We need a hand tool that puts 45° flares on soft copper refrigerant tube, for air-conditioning and refrigeration fitters. They work on site, often with the pipe already fixed to a wall, and a bad flare means a leak and a call-back. Heavy-handed people overdo it and new people stop short, so I want the same smooth flare whoever turns the handle. It has to do 1/4, 5/16, 3/8, 1/2, 5/8 and 3/4 inch tube with walls up to 0.9 mm. The seat is 90° included, within a degree, and finished flares run from 9.1 mm across on the smallest tube to 24 mm on the largest, to suit the standard nuts. No crushed tube and no ridge across the seat.

It must come off a finished flare without cutting or moving the pipe. Turning it should never take more than 8 N·m. A 150 N hand pull has to hold the tube so that it doesn't slip, and a 200 N pull mustn't damage anything. Keep it under 1.8 kg, and packed away it has to go into a 280 x 150 x 150 mm space in the tool bag. Nothing should come off in normal use, because loose bits get lost. It'll live in a van with dust, damp and copper chips.

Plan on 4,000 a year. We're a normal hand-tool maker: turning, milling, grinding, presswork, welding and assembly in house, and the usual outside firms for castings, forgings, mouldings, springs, cold-formed parts, heat treatment, plating, painting and catalogue parts.

## Design

**1. What the flare asks for**

The hardest flare is 3/4 inch with a 0.9 mm wall. I estimate that rolling it takes about 870 N along the feed axis, still to be tested. I set the feed to let go at a little over 1,000 N and use 1,400 N as the proof load on the cone. The other load cases are 8 N·m on the handle and a 200 N pull on the clamp.

**2. Holding six sizes with nothing loose**

Separate split dies would mean twelve halves to lose. Two bars with a wing nut at each end need two clamps worked for every flare. I choose two hinged bars with all six dies, and a yoke that slides along them carrying both clamp and feed.

- The dies stand 0, 26, 48.5, 67, 82 and 95.5 mm along the bars. Only 0.5 to 2 mm of top face remains between countersinks, which keeps the bars to 184.5 mm.
- The hinge is 131 mm from the 3/4 inch die. Opening by 12° parts the faces by 131 × sin 12° = 27 mm there, and by 7.4 mm at the 1/4 inch die. The 1/4 and 5/16 inch tubes pass, but the bars must first be drawn back along the pipe, clear of their flares.
- Each bar is 15.9 mm wide and 16 mm high. The largest countersink has a 13.5 mm radius, leaving 2.5 mm to the outside, of which the edge chamfer takes 1 mm.

**3. A round grip without a split in the seat**

The dies are round with the bars 0.2 mm apart. Clamping squeezes the tube by that amount, then the faces meet and take the rest. Three grooves, 0.2 mm deep, grip the tube in each die.

Every countersink, 10 to 27 mm across, is wider than its flare, so the whole flare is backed. The price is that the tube's height sets the flare's diameter: flush at 1/4 inch, 0.5 to 1 mm below the face from 3/8 inch up.

**4. Clamping where the cone works**

One 7/16-20 UNF screw in the yoke pushes both bars against the channel's far wall. Its 90° point enters a dimple beside each die, so clamping also centres the cone.

The lever reaches 45 mm. At 150 N that is 6.75 N·m; with friction of 0.15 the screw's effective arm is about 1.57 mm, giving 4.3 kN. At 200 N it is 5.7 kN. A reach of 90 mm would double that to 11.5 kN, and the yoke's windows begin to yield locally at about 9.7 kN. A fixed bar reaching 45 mm on both sides would be 90 mm long; a sliding one is 60 mm.

**5. Rolling instead of pressing**

A central cone works the whole rim at once. An off-centre cone works about 78° of it, by estimate. The central cone would therefore need 870 × 360/78 = 4,000 N, and feed thread and cone friction would take over 14 N·m. That fails the 8 N·m limit.

So the cone's axis circles 1.2 mm off the feed axis. The cone is 22 mm across, sweeps 24.4 mm and covers the largest flare. It rolls on a needle thrust bearing and two needle bearings, which share its tilting load.

**6. Letting go at the right force**

A depth stop would need setting for every tube and wall. A torque clutch would change with the grease. I let the thrust itself release the drive.

- A hollow M24 x 1 feed screw pushes the shaft through a spring. The spring's rate is 155 N/mm and it is fitted 4.75 mm short of its free length, so it starts at 740 N.
- A sprung plunger in the handle reaches 3.5 mm into a hole in the screw's flange, so handle and screw turn together.
- When the cone stops advancing, the screw runs on and its flange draws away from the handle. After 2 mm the plunger meets a ramp and rides out, at 155 × 6.75 = 1,050 N.
- The handle then turns freely while the spring keeps the cone loaded and smooths the seat. Turned backwards, the plunger drops in against a full wall and lifts the feed.

The feed travels 16.25 mm. Fully raised, the cone's tip clears the bars by 1.75 mm, so the yoke can slide.

**7. Materials and processes at 4,000 a year**

- **Yoke and handle:** sand-cast ductile iron, machined on fitting faces and painted. The yoke is cast on its side round one core. The handle is cast flat and fed through its hub.
- **Bars:** 42CrMo4, hardened and tempered before milling. No later quench can pull the dies out of line, and the steel can still be staked over the hinge ring.
- **Feed screw, shaft, plunger and plunger pin:** turned 16MnCr5, case hardened where the wear is worst; all but the feed screw are ground.
- **Cone:** 100Cr6, hardened through; its stem is ground as a needle raceway.
- **Clamp screw:** turned C45 with a hardened point, zinc plated.
- **Lever:** heat-treated 42CrMo4 rod, plated, its ends pinched after fitting.
- **Small parts:** cold-headed stop pins, turned locating pin and hinge ring, moulded PA6 collar washer, coiled springs.
- **Bought:** needle and thrust bearings, cone race and two slotted spring pins.

**8. Assembly, from the cone outwards**

1. Press both needle bearings into the shaft's head. Put the thrust bearing and race on the cone's stem, slide it in and drive in the retaining pin.
2. Press the locating pin into the front bar, pair the bars, lay in the hinge ring and stake it.
3. Put the lever through the clamp screw and pinch its ends.
4. Pass the shaft up into the yoke. With the cone raised, slide in the bars, then press the stop pins in from below.
5. Run in the clamp screw.
6. Stack the upper thrust bearing and feed spring on the shaft, lay on the collar washer and run in the feed screw.
7. Press in the plunger pin, hook on the plunger, add its spring and the handle, and drive in the roll pin.
8. With bearings, guide and threads greased along the way, make a trial flare.

**9. Check against the brief**

| Target | Verdict |
|---|---|
| Six tubes, flares 9.1 to 24 mm | Missed as yet. Dies and countersinks cover them, but the diameter depends on the tube's set height, which is left to the eye; set proud, flares can come out too large for their nuts. Before release the tool needs a captive stop that sets the height for each size. Still to be worked out are a form that leaves the yoke free to slide and the bars free to open, and the right heights, from trial flares |
| 90° seat | Cone and countersinks are both 90°; the finished seat is to be tested |
| Same smooth flare, no crush or ridge | Same flare from every user: missed without the height stop. Smoothness, crush and ridge: to be tested |
| Comes off a fixed pipe | Met: with the bars open by 12° every tube passes, the tightest being 6.35 mm in a 7.4 mm gap. At 1/4 and 5/16 inch the bars are first drawn back along the pipe, which stays put |
| Handle at most 8 N·m | To be tested. Greased, the thread takes about 1.9 N·m and the guide at least 1.6; I expect about 4 in all. A dry guide could miss the target, so its torque must be worked out too; above 8 N·m in all, the guide needs a low-friction bush |
| 150 N holds the tube | Not shown yet. The clamp gives 4.3 kN, and less if the screw is dry, but once the faces meet only the 0.2 mm squeeze and the grooves hold the tube against up to 1,050 N from the cone. That grip must be worked out for each size; slip to be tested with a dry screw |
| 200 N does no damage | Met, by estimate. With a 90 mm reach the edges of the yoke's windows would begin to yield locally at about 170 N, which is 170 × 90 / 1.57 = 9.7 kN of clamp. With the lever's 45 mm, even on a greased screw, with friction of 0.10 and so an effective arm of 1.11 mm, 200 N gives 200 × 45 / 1.11 = 8.1 kN. A 200 N pull on the greased screw must confirm it |
| Under 1.8 kg | Met: about 1.6 kg |
| 280 x 150 x 150 mm | Met: at most about 223 x 129 x 130 mm with the feed raised, the clamp slack and the lever centred along the bars |
| Nothing comes off in use | Met in normal use: the clamp screw backs off four turns, and its thread holds for about 13. But it has no stop if someone keeps unwinding it, and must get one before release |
| Dust and damp | To be tested. There are no seals, and the steel shaft runs directly in iron, so it relies on grease. To keep chips out, the shaft's head needs a wiper ring below its grease groove, still to be drawn |

One more weak spot is the plunger's 3.2 mm neck. If all 8 N·m went through the plunger, the neck would see about 780 MPa in bending. The steel's core yields at roughly 600 MPa, so the neck must be made thicker, and the plunger pin's head shortened to clear it. Then it needs an overload test.

The model doesn't yet have the captive height stop, the clamp screw's stop, the wiper ring, or the thicker plunger neck with its shorter pin head.

design.py (build123d, millimetres) builds the pieces and their assembly, and ends with product, the parts list, where each made piece names the folder of its shop programs. Its other words: bodies: what moves as one, the first standing still; joins: how the copies of a body hold; joints: a tree, each at 0 in the pose drawn; after: joints that move first; holds_by: the pair that keeps a setting, or hand, or load; lifted: off the floor for this move; stops: copies that meet at the end of a range; followers: pushed along until they touch; springs: their two ends; order: each copy with the way it comes from, and how far; show: about six seconds of the product at work; comes_out: pulls right out; yearly: how many are made in a year; spec: the ratings, loads, sizes and flows of such a product; turn: leaves its place by turning; aside: pushed off its place meanwhile.

FILE: design.py
"""45 degree tube flaring tool with an eccentric cone and a feed that lets go."""
from math import copysign, cos, degrees, exp, pi, radians, sin, tan

from build123d import *

# Heights count from the top face of the die bars, x and y from the feed axis.

BREAK, EDGE, RIM = 0.3, 0.5, 0.8  # chamfers on small pins, on shaft ends and on heads

# Die bars
BAR_W, BAR_H, BAR_TAIL, BAR_END = 16, 16, -161.5, 23
BAR_GAP = 0.1  # a side, with the dies round: the faces meet beside every die once its tube is squeezed by 0.2
BAR_CHAMFER, BAR_CORNER, BAR_NOSE = 1, 2.5, 1.5
MID_Z = -BAR_H / 2
# Tube, countersink and place of each die: inch copper tube (ASTM B280), 45 degree seats.
# The countersinks are wider than the flares: for R410A the tube's end stands flush at 1/4 inch, and 0.5 to 1 below the face from 3/8 up
DIES = [(6.35, 10, -95.5), (7.94, 13, -82), (9.52, 16, -67), (12.7, 20, -48.5), (15.88, 23.5, -26), (19.05, 27, 0)]
GRIP_W, GRIP_DEPTH, GRIP_Z = 1, 0.2, (-7, -9.5, -12)  # grooves that bite the tube
DIMPLE_D = 6
CHEEK_X, CHEEK_TOP = 15.5, 4  # the yoke's flat cheeks: one is lined up with the ticks, and the pins in the bars stop squarely on both
TICKS = [x + CHEEK_X for _, _, x in DIES]
TICK_Y, TICK_L, TICK_W, TICK_DEPTH = -12.7, 4, 1, 0.3
HINGE_X, TAIL_ANGLE, SPREAD = -131, 12, 12
GROOVE_OD, GROOVE_ID, RING_OD, RING_ID, RING_SUNK = 21.7, 12, 21.2, 12.2, 1.5
GROOVE_DEPTH = 7
STAKE_D, STAKE_R, STAKE_SLOPE, SWELL_D, SWELL_H = 4, 12.5, 15, 6, 0.3  # sloping punch marks, and the rim that each throws up
STAKE_DEPTH, LIP_R, LIP_T = {-1: 0.85, 1: 1}, 12, 0.5  # at the groove's edge; the front bar is struck less deep, and swivels under its lips
STOP_X, STOP_Y, STOP_D = -157.5, 11.5, 4
STOP_HEAD_D, STOP_L, STOP_LEAD = 7, 10, 0.3
KNURL = 0.08  # over the reamed hole
LOCATOR_X, LOCATOR_D, LOCATOR_OUT = 18.5, 5, 4
LOCATOR_L, LOCATOR_KNURL, LOCATOR_SLIP, LOCATOR_HOLE = 26, 14, 4.95, 5.2
LOCATOR_TIP_D, LOCATOR_TIP_L = 3.5, 2
PARK = -CHEEK_X - STOP_X - STOP_HEAD_D / 2  # the bars slide so far, until the hinge stands in the yoke

# Yoke, of ductile iron EN-GJS-600-3.
# A row: height, half length, half width, fullness, reach of the front and the rear rib, half width of the ribs
YOKE_TOP, LIP, SEAM = 57, 5, 0.8
YOKE_FOOT = -BAR_H - LIP
SKIRT = [(YOKE_FOOT, 16.5, 21.5, 3.8, 23, 23, 6), (-16, 17.2, 24, 4.3, 28.5, 28, 6), (-9, 17.5, 25, 4.5, 33, 32, 6.5), (-3, 17.8, 25, 3.8, 34, 33.5, 6.5),
         (2, 19, 23.8, 2.8, 34, 34, 6.5), (7, 20.4, 22.2, 2.2, 33, 33.5, 6.5), (11.5, 20.6, 21.3, 2.1, 32, 32.7, 6.5), (16, 20.5, 20.7, 2, 30.5, 31.3, 6.5),
         (20.5, 20.3, 20.3, 2, 28.8, 29.5, 6.3), (25, 20, 20, 2, 27, 27.5, 6)]
NECK = [(27, 19, 19, 2, 26.2, 26.7, 6), (37, 18.3, 18.3, 2, 22, 22.5, 5), (47, 17.8, 17.8, 2, 19, 19.5, 4.5), (YOKE_TOP, 17.5, 17.5, 2, 17.2, 17.2, 3.5)]
PAD_W, PAD_H, PAD_Z, PAD_R = 25, 8, 25, 22
BOSS_D, BOSS_ROOT_D, BOSS_Y, BOSS_ROOT_Y, BOSS_BLEND = 15, 23, 35.5, 21.5, 32
WINDOW_W, WINDOW_H, WINDOW_TOP, WINDOW_R, DRAFT, CUT_REACH = 24, 19, 5, 5, 3, 22
CHANNEL_FRONT, CHANNEL_REAR, CHANNEL_ROOF = -16.6, BAR_W, 0.3
# From here the channel's front wall splays, and the front bar swings out against it
MOUTH_X = HINGE_X + PARK - (CHANNEL_FRONT + BAR_W / cos(radians(SPREAD))) / tan(radians(SPREAD))
TUBE_SLOT, GUIDE_D, GUIDE_TOP = 21, 25, 42.5
FEED_D, FEED_PITCH = 24, 1

# Collar washer and feed screw
COLLAR_OD, COLLAR_ID, COLLAR_H = 35.5, 24.5, 3
FLANGE_D, FLANGE_AF, FLANGE_H, FLANGE_Z = 32, 27, 6.5, 63
SCREW_L, SCREW_BORE, RELIEF_D, RELIEF_W = 31, 20, 22.5, 3
DRIVE_R, DRIVE_D, DRIVE_DEPTH = 9, 5, 3.8
RAMP_DEPTH, RAMP_TURN = 1.5, 20  # the ramp rises out of the drive hole over so many degrees
RAMP_END = (DRIVE_R * cos(radians(RAMP_TURN)), -DRIVE_R * sin(radians(RAMP_TURN)))

# Handle, in heights above the hub's face. A row: place along the wing, half thickness, underside, top, widest line, fullness
HUB_Z = FLANGE_Z + FLANGE_H
WING = [(0, 14, -9, 26.5, 5, 2.5), (5, 13.4, -8.5, 26, 5.5, 2.5), (9.5, 11.6, -6, 24.8, 7, 2.6), (13.5, 9.3, -1.5, 23.3, 10, 2.7),
        (17, 7.7, 3, 22, 12, 2.9), (22, 6.7, 3, 20, 11.5, 3.2), (29, 6.2, 0.5, 18, 9.5, 3.5), (37, 6, -2, 16.5, 7.5, 3.5),
        (44, 6, -3, 16, 6.5, 3.5), (50, 6, -3.5, 16, 6.25, 3.5)]
WING_TIP, HUB_FACE_D = 61.5, 36
ROLL_PIN_D, ROLL_PIN_L, ROLL_PIN_Z = 4, 26, 13

# Cone, shaft, bearings and feed spring
ECCENTRIC = 1.2
CONE_D, CONE_LAND, CONE_TIP, CONE_APEX = 22, 1, 0.5, -12
CONE_H = CONE_D / 2 + CONE_LAND
STEM_D, STEM_L = 7.99, 26
CAGE_OD, CAGE_ID, CAGE_H, RACE_H = 21, 8, 2, 2.75  # needle thrust cage AXK 0821, between the cone's back and a race LS 0821
NEEDLE_OD, NEEDLE_ID, NEEDLE_H, UPPER_NEEDLE_H = 12, 8, 10, 8  # drawn cup needle bearings HK 0810 and HK 0808, which share the cone's tilting load
NEEDLE_SUNK, NEEDLE_GAP = 0.5, 3
# Between the two bearings a spring pin crosses the head and lies in a round groove of the stem
RETAINER_D, RETAINER_L, RETAINER_R, RETAINER_GROOVE = 2, 20, 4.5, 2.5
RETAINER_Z = NEEDLE_SUNK + NEEDLE_H + NEEDLE_GAP / 2
HEAD_D, HEAD_H, SEAT_D, SEAT_DEPTH, SEAT_MOUTH = 24.9, 24.5, 11.98, 22, 12.5
GREASE_D, GREASE_W = 23, 3  # a groove round the head holds grease for its guide
UNDERCUT_W, UNDERCUT = 1, 0.3  # run-out for the grinding wheel
SHAFT_D, SHAFT_BORE, SHAFT_IN_HUB, HUB_BORE_DEPTH = 9.95, 10, 18, 19
THRUST_OD, THRUST_ID, THRUST_WASHER, THRUST_CAGE = 18, 10, 1.5, 2.5  # ball thrust bearing F10-18M
CONE_BACK = CONE_APEX + CONE_H
HEAD_Z = CONE_BACK + CAGE_H + RACE_H
STEM_GROOVE_Z = CAGE_H + RACE_H + RETAINER_Z
THRUST_Z = HEAD_Z + HEAD_H
SPRING_Z = THRUST_Z + 2 * THRUST_WASHER + THRUST_CAGE
SPRING_OD, SPRING_WIRE, SPRING_L = 19.5, 3.9, FLANGE_Z - SPRING_Z

# Clutch, in heights above the hub's face
POCKET_D, POCKET_DEPTH = 6, 21
PLUNGER_D, PLUNGER_NOSE_D, PLUNGER_NOSE_R, PLUNGER_NECK_D, SPIGOT_D, SPIGOT_H = 5.8, 4.6, 0.5, 3.2, 4, 1.5
# The plunger's nose clears the wall and takes the ramp once the flange has drawn 2 away, at about 1000 N on the cone; it can go right into the hub
PLUNGER_BITE, PLUNGER_SHOULDER, PLUNGER_LIFT, PLUNGER_TOP = 3.5, 0.5, 4, 12.5
# The plunger pin is pressed in up to its head, which reaches into the plunger's neck
PIN_D, PIN_HOLE, PIN_L, PIN_HEAD_D, PIN_Z, PIN_REACH = 2.52, 2.5, 7, 3.5, 8.5, 7.1
PIN_HEAD_H = PIN_REACH - SHAFT_D / 2
NECK_HIGH = PIN_Z + PIN_HEAD_D / 2
NECK_LOW = NECK_HIGH - PIN_HEAD_D - PLUNGER_LIFT
PIN_SLOT_W, PIN_SLOT_DEPTH = 4, 11
CLICK_OD, CLICK_WIRE, CLICK_L = 5.4, 0.5, POCKET_DEPTH - PLUNGER_TOP

# Clamp screw, in lengths from the apex of its point, and lever
CLAMP_D, CLAMP_PITCH, CLAMP_L, CLAMP_HEAD_D, CLAMP_HEAD_H = 11.11, 1.27, 36.5, 14.5, 12.5  # 7/16-20 UNF
CLAMP_TIP = 1
CLAMP_NECK_D, CLAMP_RELIEF = 9.5, 2  # thread relief under the head
CLAMP_APEX = DIMPLE_D / 2 - BAR_W
LEVER_D, LEVER_HOLE, LEVER_L = 7.5, 8, 60  # reaches 45: a longer one could make the yoke yield at a 200 N pull
LEVER_AT = CLAMP_L + CLAMP_HEAD_H / 2
PINCH_L, PINCH_W, PINCH_T = 7, 8.7, 5.9

HANDLE_TURN, LEVER_DROOP, LEVER_OUT = -11, -5, 15

UP = (Align.CENTER, Align.CENTER, Align.MIN)
DOWN = (Align.CENTER, Align.CENTER, Align.MAX)


def turned(*corners):
    """A solid of revolution about z, from its (radius, height) corners."""
    with BuildPart() as part:
        with BuildSketch(Plane.XZ):
            Polygon(*corners, align=None)
        revolve(axis=Axis.Z)
    return part.part


def make_ring(outer, inner, height):
    with BuildPart() as ring:
        Cylinder(outer / 2, height, align=UP)
        Hole(inner / 2)
    return ring.part


def full(v, fullness):
    """Squares up a sine or cosine: fullness 2 gives an ellipse, more a rounded box."""
    return copysign(abs(round(v, 9)) ** (2 / fullness), v)


def bar_outline(side):
    """A bar's corners in plan, anticlockwise, some with a radius; side is -1 for the front bar and 1 for the rear."""
    tail = BAR_GAP + (HINGE_X - BAR_TAIL) * tan(radians(TAIL_ANGLE))
    corners = [(BAR_END - BAR_NOSE, BAR_GAP), (BAR_END, BAR_GAP + BAR_NOSE), (BAR_END, BAR_W, BAR_CORNER), (BAR_TAIL, BAR_W, BAR_CORNER),
               (BAR_TAIL, tail, BAR_CORNER), (HINGE_X, BAR_GAP)]
    return [(x, side * y, *radius) for x, y, *radius in corners[::side]]


def stake_places(side, radius, depth=0):
    """Two places beside the hinge's groove, each with its x pointing away from the hinge."""
    return [Pos(HINGE_X, 0, -depth) * Rot(0, 0, side * a) * Pos(radius, 0) for a in (45, 135)]


def die_bar(side, staked):
    """What the two bars share."""
    with BuildPart() as bar:
        with BuildSketch() as outline:
            Polygon(*[corner[:2] for corner in bar_outline(side)], align=None)
            fillet([v for v in outline.vertices() if abs(v.Y) > BAR_CORNER], BAR_CORNER)
        extrude(amount=-BAR_H)
        levels = bar.edges().group_by(Axis.Z)
        chamfer([e for e in levels[0] + levels[-1] if abs(e.center().Y) > 2 * BAR_GAP], BAR_CHAMFER)
        for tube, sink, x in DIES:
            with Locations((x, 0)):
                CounterSinkHole(tube / 2, sink / 2, counter_sink_angle=90)
            with Locations(*[(x, 0, z) for z in GRIP_Z]):
                Cylinder(tube / 2 + GRIP_DEPTH, GRIP_W, align=DOWN, mode=Mode.SUBTRACT)
        if staked:
            with Locations(*stake_places(side, STAKE_R)):
                Cylinder(SWELL_D / 2, SWELL_H, align=UP)
        with BuildSketch(), Locations((HINGE_X, 0)):
            Circle(GROOVE_OD / 2)
            Circle(GROOVE_ID / 2, mode=Mode.SUBTRACT)
        extrude(amount=GROOVE_DEPTH, both=True, mode=Mode.SUBTRACT)
        if staked:  # the punch drives the groove's edge down and in, as a lip over the hinge ring
            with Locations(*stake_places(side, GROOVE_OD / 2, STAKE_DEPTH[side])), Locations(Rot(0, -STAKE_SLOPE, 0) * Pos(STAKE_R - GROOVE_OD / 2, 0)):
                Cylinder(STAKE_D / 2, STAKE_D, align=UP, mode=Mode.SUBTRACT)
            with Locations(*stake_places(side, LIP_R, STAKE_DEPTH[side])):
                Cylinder(STAKE_D / 2, LIP_T, align=DOWN)
        with Locations((STOP_X, side * STOP_Y)):
            Hole(STOP_D / 2)
    return bar.part


def make_front_bar(staked=True):
    with BuildPart() as bar:
        add(die_bar(-1, staked))
        with Locations(Plane.XZ.offset(BAR_W)):
            with Locations(*[(x, MID_Z) for _, _, x in DIES]):
                Cone(0, DIMPLE_D / 2, DIMPLE_D / 2, align=DOWN, mode=Mode.SUBTRACT)
            with Locations((LOCATOR_X, MID_Z)):
                Hole(LOCATOR_D / 2)
        with BuildSketch(), Locations(*[(x, TICK_Y) for x in TICKS]):
            SlotOverall(TICK_L, TICK_W, rotation=90)
        extrude(amount=-TICK_DEPTH, mode=Mode.SUBTRACT)
    return bar.part


def make_rear_bar(staked=True):
    with BuildPart() as bar:
        add(die_bar(1, staked))
        with Locations(Plane.XZ), Locations((LOCATOR_X, MID_Z)):
            Hole(LOCATOR_HOLE / 2)
    return bar.part


def make_hinge_ring():
    return make_ring(RING_OD, RING_ID, GROOVE_DEPTH - RING_SUNK)


def make_stop_pin():
    """Knurled shank; the head is as tall as the yoke's lips, so that the tool stands level."""
    r, head = (STOP_D + KNURL) / 2, STOP_HEAD_D / 2
    return turned((0, -LIP), (head - EDGE, -LIP), (head, EDGE - LIP), (head, 0), (r, 0), (r, STOP_L - EDGE), (r - STOP_LEAD, STOP_L), (0, STOP_L))


def make_locating_pin():
    """Knurled where it sits in the front bar; its tapered tip finds the rear bar."""
    r, knurl = LOCATOR_SLIP / 2, (LOCATOR_D + KNURL) / 2
    return turned((0, 0), (knurl - BREAK, 0), (knurl, BREAK), (knurl, LOCATOR_KNURL), (r, LOCATOR_KNURL + EDGE),
                  (r, LOCATOR_L - LOCATOR_TIP_L), (LOCATOR_TIP_D / 2, LOCATOR_L), (0, LOCATOR_L))


def yoke_section(z, a, b, fullness, front, rear, w):
    """An oval that swells into a rib at front and rear; its halves meet in the casting's raised seam."""
    half = []
    for k in range(25):
        s, c = sin(k * pi / 24), -cos(k * pi / 24)
        out = (abs(s) ** fullness + abs(c) ** fullness) ** (-1 / fullness)
        rib = ((front if c < 0 else rear) - b) * exp(-((a * s * out / w) ** 2.5)) + (SEAM if k in (0, 24) else 0)
        half.append((a * s * out, (b + rib) * c * out))
    with BuildSketch(Plane.XY.offset(z)) as section:
        with BuildLine():
            add([Edge.make_spline([(side * x, y) for x, y in half], parameters=list(range(25))) for side in (1, -1)])
        make_face()
    return section.sketch


def yoke_casting():
    """The yoke's cast skin."""
    with BuildPart() as pad:  # name pad
        with BuildSketch(Plane.YZ.offset(-PAD_R)), Locations((0, PAD_Z)):
            RectangleRounded(PAD_W, PAD_H, 2)
        extrude(amount=PAD_R / 2, taper=-10)
        Cylinder(PAD_R - 0.1, YOKE_TOP, align=UP, mode=Mode.INTERSECT)
    with BuildPart() as body:
        for rows in (SKIRT, (SKIRT[-1], NECK[0]), NECK):
            loft([yoke_section(*row) for row in rows])
        add(pad.part)
        with BuildSketch(Plane.XY.offset(MID_Z)):  # flared boss for the clamp screw
            with BuildLine():
                Polyline((BOSS_ROOT_D / 2, -BOSS_ROOT_Y), (0, -BOSS_ROOT_Y), (0, -BOSS_Y), (BOSS_D / 2, -BOSS_Y))
                RadiusArc((BOSS_D / 2, -BOSS_Y), (BOSS_ROOT_D / 2, -BOSS_ROOT_Y), BOSS_BLEND)
            make_face()
        revolve(axis=Axis((0, 0, MID_Z), (0, 1, 0)))
        for way in (1, -1):  # windows over the die
            with BuildSketch(Plane.YZ), Locations((0, WINDOW_TOP)):
                RectangleRounded(WINDOW_W, WINDOW_H, WINDOW_R, align=(Align.CENTER, Align.MAX))
            extrude(amount=way * CUT_REACH, taper=-DRAFT, mode=Mode.SUBTRACT)
    return body.part


def channel_front():
    """The channel's front wall in plan: straight, then splayed."""
    return [(-CUT_REACH, CHANNEL_FRONT), (MOUTH_X, CHANNEL_FRONT), (CUT_REACH, CHANNEL_FRONT - (CUT_REACH - MOUTH_X) * tan(radians(SPREAD)))]


def make_yoke():
    with BuildPart() as yoke:
        add(yoke_casting())
        with BuildSketch(Plane.XY.offset(-BAR_H)):  # channel for the bars
            Polygon(*channel_front(), (CUT_REACH, CHANNEL_REAR), (-CUT_REACH, CHANNEL_REAR), align=None)
        extrude(amount=BAR_H + CHANNEL_ROOF, mode=Mode.SUBTRACT)
        with BuildSketch(Plane.XY.offset(CHEEK_TOP)):  # cheeks
            Rectangle(2 * CUT_REACH, 2 * BOSS_Y)
            Rectangle(2 * CHEEK_X, 2 * BOSS_Y, mode=Mode.SUBTRACT)
        extrude(amount=-YOKE_TOP, mode=Mode.SUBTRACT)
        with Locations((0, 0, YOKE_FOOT)):  # the tube passes between the lips
            Box(2 * CUT_REACH, TUBE_SLOT, BAR_H, mode=Mode.SUBTRACT)
        with Locations(Plane.XY.offset(YOKE_FOOT).reverse()):
            CounterBoreHole(FEED_D / 2, GUIDE_D / 2, GUIDE_TOP - YOKE_FOOT)
        with BuildSketch(Plane.XZ), Locations((0, MID_Z)):
            Circle(CLAMP_D / 2)
        extrude(amount=BOSS_Y, mode=Mode.SUBTRACT)
    return yoke.part


def make_collar_washer():
    with BuildPart() as collar:
        Cone(COLLAR_OD / 2, COLLAR_OD / 2 - 0.1, COLLAR_H, align=UP)
        fillet(collar.edges().sort_by(Axis.Z)[-1], RIM)
        Cone(COLLAR_ID / 2 + 0.05, COLLAR_ID / 2, COLLAR_H, align=UP, mode=Mode.SUBTRACT)
    return collar.part


def make_feed_screw():
    """The origin is the flange's underside."""
    r, flange, neck = FEED_D / 2, FLANGE_D / 2, RELIEF_D / 2
    with BuildPart() as screw:
        add(turned((SCREW_BORE / 2, -SCREW_L), (neck, -SCREW_L), (r, r - neck - SCREW_L), (r, -RELIEF_W), (neck, -RELIEF_W), (neck, 0),
                   (flange, 0), (flange, FLANGE_H - RIM), (flange - RIM, FLANGE_H), (SHAFT_BORE / 2, FLANGE_H), (SHAFT_BORE / 2, 0), (SCREW_BORE / 2, 0)))
        Box(2 * FLANGE_D, FLANGE_AF, 3 * SCREW_L, mode=Mode.INTERSECT)
        # Drive hole: the side that is pushed when feeding ends in a ramp; the other is a full wall, for the return
        with Locations((DRIVE_R, 0, FLANGE_H)):
            Cylinder(DRIVE_D / 2, DRIVE_DEPTH, align=DOWN, mode=Mode.SUBTRACT)
        foot, run = Vector(DRIVE_R, 0, FLANGE_H - RAMP_DEPTH), Vector(RAMP_END) - Vector(DRIVE_R, 0)
        rise = run + Vector(0, 0, RAMP_DEPTH)
        with BuildSketch(Plane(foot)):
            Circle(DRIVE_D / 2)
        extrude(amount=rise.length, dir=rise.normalized(), mode=Mode.SUBTRACT)
        with BuildSketch(Plane(foot, x_dir=run, z_dir=run.cross(Vector(0, 0, 1)))):
            Polygon((0, 0), (run.length, RAMP_DEPTH), (0, RAMP_DEPTH), align=None)
        extrude(amount=DRIVE_D / 2, both=True, mode=Mode.SUBTRACT)
    return screw.part


def wing_section(x, half, low, high, mid, fullness):
    turns = [k * pi / 8 for k in range(16)]
    points = [(x, half * full(sin(t), fullness), mid - (mid - low if cos(t) > 0 else high - mid) * full(cos(t), fullness)) for t in turns]
    return Face(Wire([Edge.make_spline(points, periodic=True)]))


def handle_casting():
    """Hub and wings in one sweep, with round tips; the hub's face is still to be cut."""
    x, half, low, high, mid, fullness = WING[-1]
    rows = WING + [(x + (WING_TIP - x) * sin(a), half * cos(a) ** 0.5, mid - (mid - low) * cos(a), mid + (high - mid) * cos(a), mid, fullness)
                   for a in map(radians, (25, 45, 62, 76, 86))]
    with BuildPart() as handle:
        loft([wing_section(-row[0], *row[1:]) for row in rows[:0:-1]] + [wing_section(*row) for row in rows])
    return handle.part


def make_handle():
    with BuildPart() as handle:
        add(handle_casting())
        Cylinder(HUB_FACE_D / 2, HUB_FACE_D, align=DOWN, mode=Mode.SUBTRACT)
        Cylinder(SHAFT_BORE / 2, HUB_BORE_DEPTH, align=UP, mode=Mode.SUBTRACT)
        with Locations((DRIVE_R, 0)):
            Cylinder(POCKET_D / 2, POCKET_DEPTH, align=UP, mode=Mode.SUBTRACT)
        with Locations((DRIVE_R / 2, 0)):
            Box(DRIVE_R, PIN_SLOT_W, PIN_SLOT_DEPTH, align=UP, mode=Mode.SUBTRACT)
        with Locations(Plane.XZ), Locations((0, ROLL_PIN_Z)):
            Hole(ROLL_PIN_D / 2)
    return handle.part


def make_shaft():
    """The origin is the head's lower face."""
    r, head, hub = SHAFT_D / 2, HEAD_D / 2, HUB_Z - HEAD_Z
    top = hub + SHAFT_IN_HUB
    with BuildPart() as shaft:
        add(turned((0, 0), (head - EDGE, 0), (head, EDGE), (head, HEAD_H), (r - UNDERCUT, HEAD_H), (r - UNDERCUT, HEAD_H + UNDERCUT_W),
                   (r, HEAD_H + UNDERCUT_W), (r, top - EDGE), (r - EDGE, top), (0, top)))
        with Locations((0, 0, RETAINER_Z - GREASE_W / 2)):
            add(make_ring(2 * HEAD_D, GREASE_D, GREASE_W), mode=Mode.SUBTRACT)
        with Locations(Pos(ECCENTRIC, 0) * Rot(180, 0, 0)):
            CounterSinkHole(SEAT_D / 2, SEAT_MOUTH / 2, SEAT_DEPTH, counter_sink_angle=60)
        with Locations(Plane.XZ):
            with Locations((ECCENTRIC - RETAINER_R, RETAINER_Z)):
                Hole(RETAINER_D / 2)
            with Locations((0, hub + ROLL_PIN_Z)):
                Hole(ROLL_PIN_D / 2)
        with Locations(Plane.YZ), Locations((0, hub + PIN_Z)):
            Hole(PIN_HOLE / 2)
    return shaft.part

def make_cone():
    """The origin is the cone's back."""
    r, stem = CONE_D / 2, STEM_D / 2
    with BuildPart() as cone:
        add(turned((0, CONE_TIP - CONE_H), (CONE_TIP, CONE_TIP - CONE_H), (r, -CONE_LAND), (r, 0), (stem - UNDERCUT, 0), (stem - UNDERCUT, UNDERCUT_W),
                   (stem, UNDERCUT_W), (stem, STEM_L - EDGE), (stem - EDGE, STEM_L), (0, STEM_L)))
        with Locations((0, 0, STEM_GROOVE_Z)):
            Torus(RETAINER_R, RETAINER_GROOVE / 2, mode=Mode.SUBTRACT)
    return cone.part

def make_plunger():
    """The origin is level with the hub's face; the spigot on top centres the spring."""
    r, nose, neck, spigot = PLUNGER_D / 2, PLUNGER_NOSE_D / 2, PLUNGER_NECK_D / 2, SPIGOT_D / 2
    with BuildPart() as plunger:
        add(turned((0, -PLUNGER_BITE), (nose, -PLUNGER_BITE), (nose, PLUNGER_SHOULDER), (r, PLUNGER_SHOULDER), (r, NECK_LOW), (neck, NECK_LOW),
                   (neck, NECK_HIGH), (r, NECK_HIGH), (r, PLUNGER_TOP - BREAK), (r - BREAK, PLUNGER_TOP), (spigot, PLUNGER_TOP),
                   (spigot, PLUNGER_TOP + SPIGOT_H), (0, PLUNGER_TOP + SPIGOT_H)))
        fillet(plunger.edges().sort_by(Axis.Z)[0], PLUNGER_NOSE_R)
    return plunger.part


def make_plunger_pin():
    """The origin is under the head."""
    r, head = PIN_D / 2, PIN_HEAD_D / 2
    return turned((0, -PIN_L), (r - BREAK / 2, -PIN_L), (r, EDGE - PIN_L), (r, 0), (head, 0), (head, PIN_HEAD_H), (0, PIN_HEAD_H))


def make_clamp_screw():
    r, neck, head, top = CLAMP_D / 2, CLAMP_NECK_D / 2, CLAMP_HEAD_D / 2, CLAMP_L + CLAMP_HEAD_H
    with BuildPart() as screw:
        add(turned((0, CLAMP_TIP), (CLAMP_TIP, CLAMP_TIP), (r, r), (r, CLAMP_L - CLAMP_RELIEF), (neck, CLAMP_L - CLAMP_RELIEF), (neck, CLAMP_L),
                   (head, CLAMP_L), (head, top - RIM), (head - RIM, top), (0, top)))
        with Locations(Plane.YZ), Locations((0, LEVER_AT)):
            Hole(LEVER_HOLE / 2)
    return screw.part


def make_lever(pinched=True):
    """Both ends are pinched once the rod is in the screw's head."""
    with BuildPart() as lever:
        Cylinder(LEVER_D / 2, LEVER_L)
        if pinched:
            with Locations((0, 0, LEVER_L / 2 - PINCH_L / 2), (0, 0, PINCH_L / 2 - LEVER_L / 2)):
                Box(PINCH_W, PINCH_W, PINCH_L, mode=Mode.SUBTRACT)
            for way in (1, -1):
                with BuildSketch(Plane.XY.offset(way * LEVER_L / 2)):
                    SlotOverall(PINCH_W, PINCH_T, rotation=90)
                extrude(amount=-way * PINCH_L)
        ends = lever.faces().sort_by(Axis.Z)
        chamfer(ends[0].edges() + ends[-1].edges(), EDGE)
    return lever.part


def make_spring_pin(d, length):
    """ISO 8752, along y."""
    with BuildPart() as pin:
        Cylinder(d / 2, length)
        chamfer(pin.edges().filter_by(GeomType.CIRCLE), d / 15)
        Hole(0.3 * d)
        with Locations((-d / 2, 0)):
            Box(d, 0.3, length, mode=Mode.SUBTRACT)
    return pin.part.rotate(Axis.X, 90)


def make_feed_spring():
    return make_ring(SPRING_OD, SPRING_OD - 2 * SPRING_WIRE, SPRING_L)


def make_plunger_spring():
    return make_ring(CLICK_OD, CLICK_OD - 2 * CLICK_WIRE, CLICK_L)


BARS = Pos(0, 0, -YOKE_FOOT)
SPINDLE = BARS * Rot(0, 0, HANDLE_TURN)
HUB = SPINDLE * Pos(0, 0, HUB_Z)
CONE = SPINDLE * Pos(ECCENTRIC, 0, CONE_BACK)
SEAT = CONE * Pos(0, 0, CAGE_H + RACE_H)
CLAMP = BARS * Pos(0, CLAMP_APEX, MID_Z) * Rot(0, LEVER_DROOP, 0) * Rot(90, 0, 0)

if __name__ == "__main__":
    stop_pin, washer = make_stop_pin(), make_ring(THRUST_OD, THRUST_ID, THRUST_WASHER)
    assembly = Compound(children=[
        BARS * make_yoke(),  # Yoke-1
        BARS * Pos(0, 0, YOKE_TOP) * make_collar_washer(),  # Collar washer-1
        BARS * make_front_bar(),  # Front bar-1
        BARS * make_rear_bar(),  # Rear bar-1
        BARS * Pos(HINGE_X, 0, -GROOVE_DEPTH) * make_hinge_ring(),  # Hinge ring-1
        *[BARS * Pos(STOP_X, side * STOP_Y, -BAR_H) * stop_pin for side in (-1, 1)],  # Stop pin
        BARS * Pos(LOCATOR_X, -BAR_W - LOCATOR_OUT, MID_Z) * Rot(-90, 0, 0) * make_locating_pin(),  # Locating pin-1
        CLAMP * make_clamp_screw(),  # Clamp screw-1
        CLAMP * Pos(LEVER_OUT - LEVER_L / 2, 0, LEVER_AT) * Rot(0, 90, 0) * Rot(0, 0, 90) * make_lever(),  # Lever-1
        SPINDLE * Pos(0, 0, FLANGE_Z) * make_feed_screw(),  # Feed screw-1
        SPINDLE * Pos(0, 0, SPRING_Z) * make_feed_spring(),  # Feed spring-1
        *[SPINDLE * Pos(0, 0, z) * washer for z in (THRUST_Z, SPRING_Z - THRUST_WASHER)],  # Thrust washer
        SPINDLE * Pos(0, 0, THRUST_Z + THRUST_WASHER) * make_ring(THRUST_OD - 0.4, THRUST_ID + 0.2, THRUST_CAGE),  # Ball cage-1
        SPINDLE * Pos(0, 0, HEAD_Z) * make_shaft(),  # Shaft-1
        CONE * make_cone(),  # Cone-1
        CONE * make_ring(CAGE_OD, CAGE_ID + 0.1, CAGE_H),  # Cone thrust bearing-1
        CONE * Pos(0, 0, CAGE_H) * make_ring(CAGE_OD, CAGE_ID + 0.1, RACE_H),  # Cone race-1
        SEAT * Pos(0, 0, NEEDLE_SUNK) * make_ring(NEEDLE_OD, NEEDLE_ID, NEEDLE_H),  # Needle bearing-1
        SEAT * Pos(0, 0, RETAINER_Z + NEEDLE_GAP / 2) * make_ring(NEEDLE_OD, NEEDLE_ID, UPPER_NEEDLE_H),  # Upper needle bearing-1
        SEAT * Pos(-RETAINER_R, 0, RETAINER_Z) * make_spring_pin(RETAINER_D, RETAINER_L),  # Cone retainer-1
        HUB * make_handle(),  # Handle-1
        HUB * Pos(0, 0, ROLL_PIN_Z) * make_spring_pin(ROLL_PIN_D, ROLL_PIN_L),  # Roll pin-1
        HUB * Pos(SHAFT_D / 2, 0, PIN_Z) * Rot(0, 90, 0) * make_plunger_pin(),  # Plunger pin-1
        HUB * Pos(DRIVE_R, 0, 0) * make_plunger(),  # Plunger-1
        HUB * Pos(DRIVE_R, 0, PLUNGER_TOP) * make_plunger_spring(),  # Plunger spring-1
    ])


def at(frame, *point):
    return list((frame * Pos(*point)).position)


def way(frame, *direction):
    return list((frame * Pos(*direction)).position - frame.position)


def made(folder, material, finish, **more):
    return {"folder": folder, "material": material, "finish": finish, **more}


def thread(male, d, pitch, start, end):
    return [{"male": male, "d": d, "pitch": pitch, "from": start, "to": end}]


# Travels
LIFT = GUIDE_TOP - THRUST_Z
RAISE = 360 * LIFT / FEED_PITCH
LOWER = 360 * (FLANGE_Z - YOKE_TOP - COLLAR_H) / FEED_PITCH
RELEASE = FLANGE_Z - SCREW_L - THRUST_Z
LET_GO = 360 * 2.3 / FEED_PITCH
BURNISH, UNCLAMP, UNSCREW = 3 * 360, 4 * 360, 18 * 360
OVERRUN = LOCATOR_X - (LOCATOR_D + KNURL) / 2 - CHEEK_X
SQUEEZE = degrees(2 * BAR_GAP / (BAR_END - BAR_NOSE - HINGE_X))
TIGHTEN = 360 * radians(SQUEEZE) * -HINGE_X / CLAMP_PITCH
LEVER_SLIDE = LEVER_L - 2 * LEVER_OUT
FREE = {"feed": RAISE, "clamp": UNCLAMP}
Z, DOWNWARD = [0, 0, 1], [0, 0, -1]
CONE_SET = ["Cone-1", "Cone thrust bearing-1"]
HEAD_SET = ["Shaft-1", "Needle bearing-1", "Upper needle bearing-1", "Cone race-1", "Cone retainer-1"]

product = {
    "name": "Eccentric tube flaring tool",
    "yearly": 4000,
    "pieces": {
        "Yoke": made("yoke", "ductile iron", "#a9aeab paint", threads=thread(False, FEED_D, FEED_PITCH, [0, 0, YOKE_TOP], [0, 0, GUIDE_TOP])
                     + thread(False, CLAMP_D, CLAMP_PITCH, [0, -BOSS_Y, MID_Z], [0, CHANNEL_FRONT, MID_Z])),
        "Handle": made("handle", "ductile iron", "#a9aeab paint"),
        "Collar washer": made("collar_washer", "PA6", "#e6b0b0 plastic"),
        "Front bar": made("front_bar", "alloy steel 42CrMo4", "blackened steel", set=True),
        "Rear bar": made("rear_bar", "alloy steel 42CrMo4", "blackened steel", set=True),
        "Hinge ring": made("hinge_ring", "steel C45", "blackened steel"),
        "Stop pin": made("stop_pin", "cold-heading steel C10C", "blackened steel"),
        "Locating pin": made("locating_pin", "steel C45", "zinc steel"),
        "Clamp screw": made("clamp_screw", "steel C45", "zinc steel", threads=thread(True, CLAMP_D, CLAMP_PITCH, [0, 0, CLAMP_D / 2], [0, 0, CLAMP_L - CLAMP_RELIEF])),
        "Lever": made("lever", "alloy steel 42CrMo4", "zinc steel", set=True),
        "Feed screw": made("feed_screw", "case-hardening steel 16MnCr5", "blackened steel", threads=thread(True, FEED_D, FEED_PITCH, [0, 0, -SCREW_L], [0, 0, -RELIEF_W])),
        "Feed spring": made("feed_spring", "spring steel", "spring steel"),
        "Shaft": made("shaft", "case-hardening steel 16MnCr5", "steel"),
        "Cone": made("cone", "bearing steel 100Cr6", "steel"),
        "Plunger": made("plunger", "case-hardening steel 16MnCr5", "steel"),
        "Plunger spring": made("plunger_spring", "spring steel", "spring steel"),
        "Plunger pin": made("plunger_pin", "case-hardening steel 16MnCr5", "steel"),
        "Cone retainer": {"bought": "slotted spring pin ISO 8752 2 x 20", "material": "spring steel", "finish": "blackened steel"},
        "Roll pin": {"bought": "slotted spring pin ISO 8752 4 x 26", "material": "spring steel", "finish": "blackened steel"},
        "Thrust washer": {"bought": "race washer of thrust bearing F10-18M", "material": "bearing steel 100Cr6", "finish": "steel"},
        "Ball cage": {"bought": "ball cage of thrust bearing F10-18M", "material": "bearing steel 100Cr6", "finish": "steel"},
        "Cone thrust bearing": {"bought": "needle thrust bearing AXK 0821", "material": "bearing steel 100Cr6", "finish": "steel"},
        "Cone race": {"bought": "thrust bearing washer LS 0821", "material": "bearing steel 100Cr6", "finish": "steel"},
        "Needle bearing": {"bought": "drawn cup needle bearing HK 0810", "material": "bearing steel 100Cr6", "finish": "steel"},
        "Upper needle bearing": {"bought": "drawn cup needle bearing HK 0808", "material": "bearing steel 100Cr6", "finish": "steel"},
    },
    "bodies": {
        "yoke": ["Yoke-1", "Collar washer-1"],  # the washer only lies there, captive round the feed screw
        "rear bar": ["Rear bar-1", "Hinge ring-1", "Stop pin-2"],
        "front bar": ["Front bar-1", "Stop pin-1", "Locating pin-1"],
        "clamp screw": ["Clamp screw-1"],
        "lever": ["Lever-1"],
        "feed screw": ["Feed screw-1", "Feed spring-1"],
        "spindle": [*HEAD_SET, "Handle-1", "Roll pin-1", "Plunger pin-1", "Plunger spring-1", "Thrust washer-1", "Ball cage-1", "Thrust washer-2"],
        "plunger": ["Plunger-1"],
        "cone": CONE_SET,
    },
    "joins": [
        # The front bar is staked over the ring too, but with play, so that it swivels
        ["Rear bar-1", "Hinge ring-1", "stake"], ["Stop pin-1", "Front bar-1", "press"], ["Stop pin-2", "Rear bar-1", "press"],
        ["Locating pin-1", "Front bar-1", "press"], ["Roll pin-1", "Handle-1", "press"],
        *[[copy, "Shaft-1", "press"] for copy in ("Needle bearing-1", "Upper needle bearing-1", "Cone retainer-1", "Plunger pin-1", "Roll pin-1")],
    ],
    "joints": [
        # By hand the feed goes down only until the clutch lets go, at LET_GO on an empty die; the rest takes a spanner
        {"name": "feed", "type": "screw", "on": "yoke", "moves": "feed screw", "at": at(BARS, 0, 0, YOKE_TOP), "axis": Z, "pitch": FEED_PITCH, "range": [-LOWER, RAISE]},
        # Once let go, the handle turns clockwise without end; turned back, the plunger catches within one turn
        {"name": "release", "type": "turn-slide", "on": "feed screw", "moves": "spindle", "at": at(HUB, 0, 0, 0), "axis": Z,
         "range": {"slide": [0, RELEASE], "turn": [-BURNISH, 0]}, "after": {"release.slide": RELEASE}, "holds_by": ["Plunger-1", "Feed screw-1"]},
        {"name": "plunger", "type": "slide", "on": "spindle", "moves": "plunger", "at": at(HUB, DRIVE_R, 0, 0), "axis": Z, "range": [0, PLUNGER_LIFT]},
        {"name": "roll", "type": "hinge", "on": "spindle", "moves": "cone", "at": at(CONE, 0, 0, 0), "axis": Z},
        # Tightening ends where the bars meet; the hinge's play lets them close by 0.2 all along, not only at the far end
        {"name": "clamp", "type": "screw", "on": "yoke", "moves": "clamp screw", "at": at(BARS, 0, -BOSS_Y, MID_Z), "axis": [0, -1, 0], "pitch": CLAMP_PITCH, "range": [-TIGHTEN, UNSCREW], "after": {"spread": -SQUEEZE}, "lifted": True, "comes_out": True},
        {"name": "lever", "type": "slide", "on": "clamp screw", "moves": "lever", "at": at(CLAMP, 0, 0, LEVER_AT), "axis": way(CLAMP, 1, 0, 0), "range": [0, LEVER_SLIDE], "holds_by": "hand"},
        {"name": "bars", "type": "slide", "on": "yoke", "moves": "rear bar", "at": at(BARS, 0, BAR_W / 2, MID_Z), "axis": [1, 0, 0], "range": [-OVERRUN, PARK], "after": FREE, "holds_by": ["Clamp screw-1", "Front bar-1"]},
        {"name": "spread", "type": "hinge", "on": "rear bar", "moves": "front bar", "at": at(BARS, HINGE_X, 0, -GROOVE_DEPTH / 2), "axis": [0, 0, -1], "range": [-SQUEEZE, SPREAD], "after": {**FREE, "bars": PARK}, "holds_by": ["Clamp screw-1", "Front bar-1"]},
    ],
    "stops": [
        {"joint": "feed", "at": RAISE, "between": ["Shaft-1", "Yoke-1"]},
        {"joint": "feed", "at": -LOWER, "between": ["Feed screw-1", "Collar washer-1"]},
        {"joint": "bars", "at": PARK, "between": ["Stop pin-2", "Yoke-1"]},
        {"joint": "bars", "at": -OVERRUN, "between": ["Locating pin-1", "Yoke-1"]},
        {"joint": "spread", "at": SPREAD, "between": ["Front bar-1", "Yoke-1"]},
        {"joint": "spread", "at": -SQUEEZE, "between": ["Front bar-1", "Rear bar-1"]},
    ],
    "followers": [{"joint": "release.slide", "between": ["Cone-1", "Rear bar-1", "Front bar-1"], "toward": -1}, {"joint": "plunger", "between": ["Plunger-1", "Feed screw-1"], "toward": -1}],
    "springs": [
        {"copy": "Feed spring-1", "from": ["spindle", at(SPINDLE, 0, 0, SPRING_Z)], "to": ["feed screw", at(SPINDLE, 0, 0, FLANGE_Z)]},
        {"copy": "Plunger spring-1", "from": ["plunger", at(HUB, DRIVE_R, 0, PLUNGER_TOP)], "to": ["spindle", at(HUB, DRIVE_R, 0, POCKET_DEPTH)]},
    ],
    "order": [
        {"group": "cone", "steps": [
            {"put": ["Cone-1"]},
            {"put": ["Cone thrust bearing-1"], "from": Z, "travel": 30},
            {"put": ["Cone race-1"], "from": Z, "travel": 30}]},
        {"group": "shaft", "steps": [
            {"put": ["Shaft-1"]},
            {"put": ["Upper needle bearing-1"], "from": DOWNWARD, "travel": 25},
            {"put": ["Needle bearing-1"], "from": DOWNWARD, "travel": 15},
            {"put": ["@cone"], "from": DOWNWARD, "travel": 25},
            {"put": ["Cone retainer-1"], "from": way(CONE, 0, -1, 0), "travel": 25}]},
        {"group": "bars", "steps": [
            {"put": ["Front bar-1"]},
            {"put": ["Locating pin-1"], "from": [0, -1, 0], "travel": 30},
            {"put": ["Rear bar-1"], "from": [0, 1, 0], "travel": 10},
            {"put": ["Hinge ring-1"], "from": Z, "travel": 10}]},
        {"group": "clamp", "steps": [
            {"put": ["Clamp screw-1"]},
            {"put": ["Lever-1"], "from": way(CLAMP, -1, 0, 0), "travel": 30}]},
        {"put": ["Yoke-1"]},
        {"put": ["@shaft"], "from": DOWNWARD, "travel": 115},
        {"put": ["@bars"], "from": [1, 0, 0], "travel": 190, "aside": {copy: [0, 0, LIFT] for copy in HEAD_SET + CONE_SET}},
        {"put": ["Stop pin-1", "Stop pin-2"], "from": DOWNWARD, "travel": 15},
        {"put": ["@clamp"], "from": [0, -1, 0], "travel": 25},
        *[{"put": [copy], "from": Z, "travel": 70} for copy in ("Thrust washer-1", "Ball cage-1", "Thrust washer-2", "Feed spring-1", "Collar washer-1", "Feed screw-1")],
        {"put": ["Plunger pin-1"], "from": way(HUB, 1, 0, 0), "travel": 20},
        {"put": ["Plunger-1"], "path": [[0, 0, PLUNGER_BITE + BREAK], way(HUB, 15, 0, 0)]},
        {"put": ["Plunger spring-1"], "from": Z, "travel": 10},
        {"put": ["Handle-1"], "from": Z, "travel": 25},
        {"put": ["Roll pin-1"], "from": way(HUB, 0, -1, 0), "travel": 30},
    ],
    "spec": {"grams": 1600, "loads": [{"joint": "feed", "newton_metres": 8}, {"on": "Cone-1", "newtons": 1400, "way": Z}, {"on": "Lever-1", "newtons": 200, "way": DOWNWARD}]},
    "show": [
        {"move": {"feed": RAISE, "clamp": UNCLAMP}, "seconds": 1.3},
        {"move": {"bars": PARK}, "seconds": 0.7},
        {"move": {"spread": SPREAD}, "seconds": 0.4},
        {"move": {"spread": 0}, "seconds": 0.4},
        {"move": {"bars": 0}, "seconds": 0.6},
        {"move": {"clamp": 0}, "seconds": 0.6},
        {"move": {"feed": -LET_GO}, "seconds": 1.3},
        {"move": {"release.turn": -720, "roll": 720}, "seconds": 1.2},
    ],
}
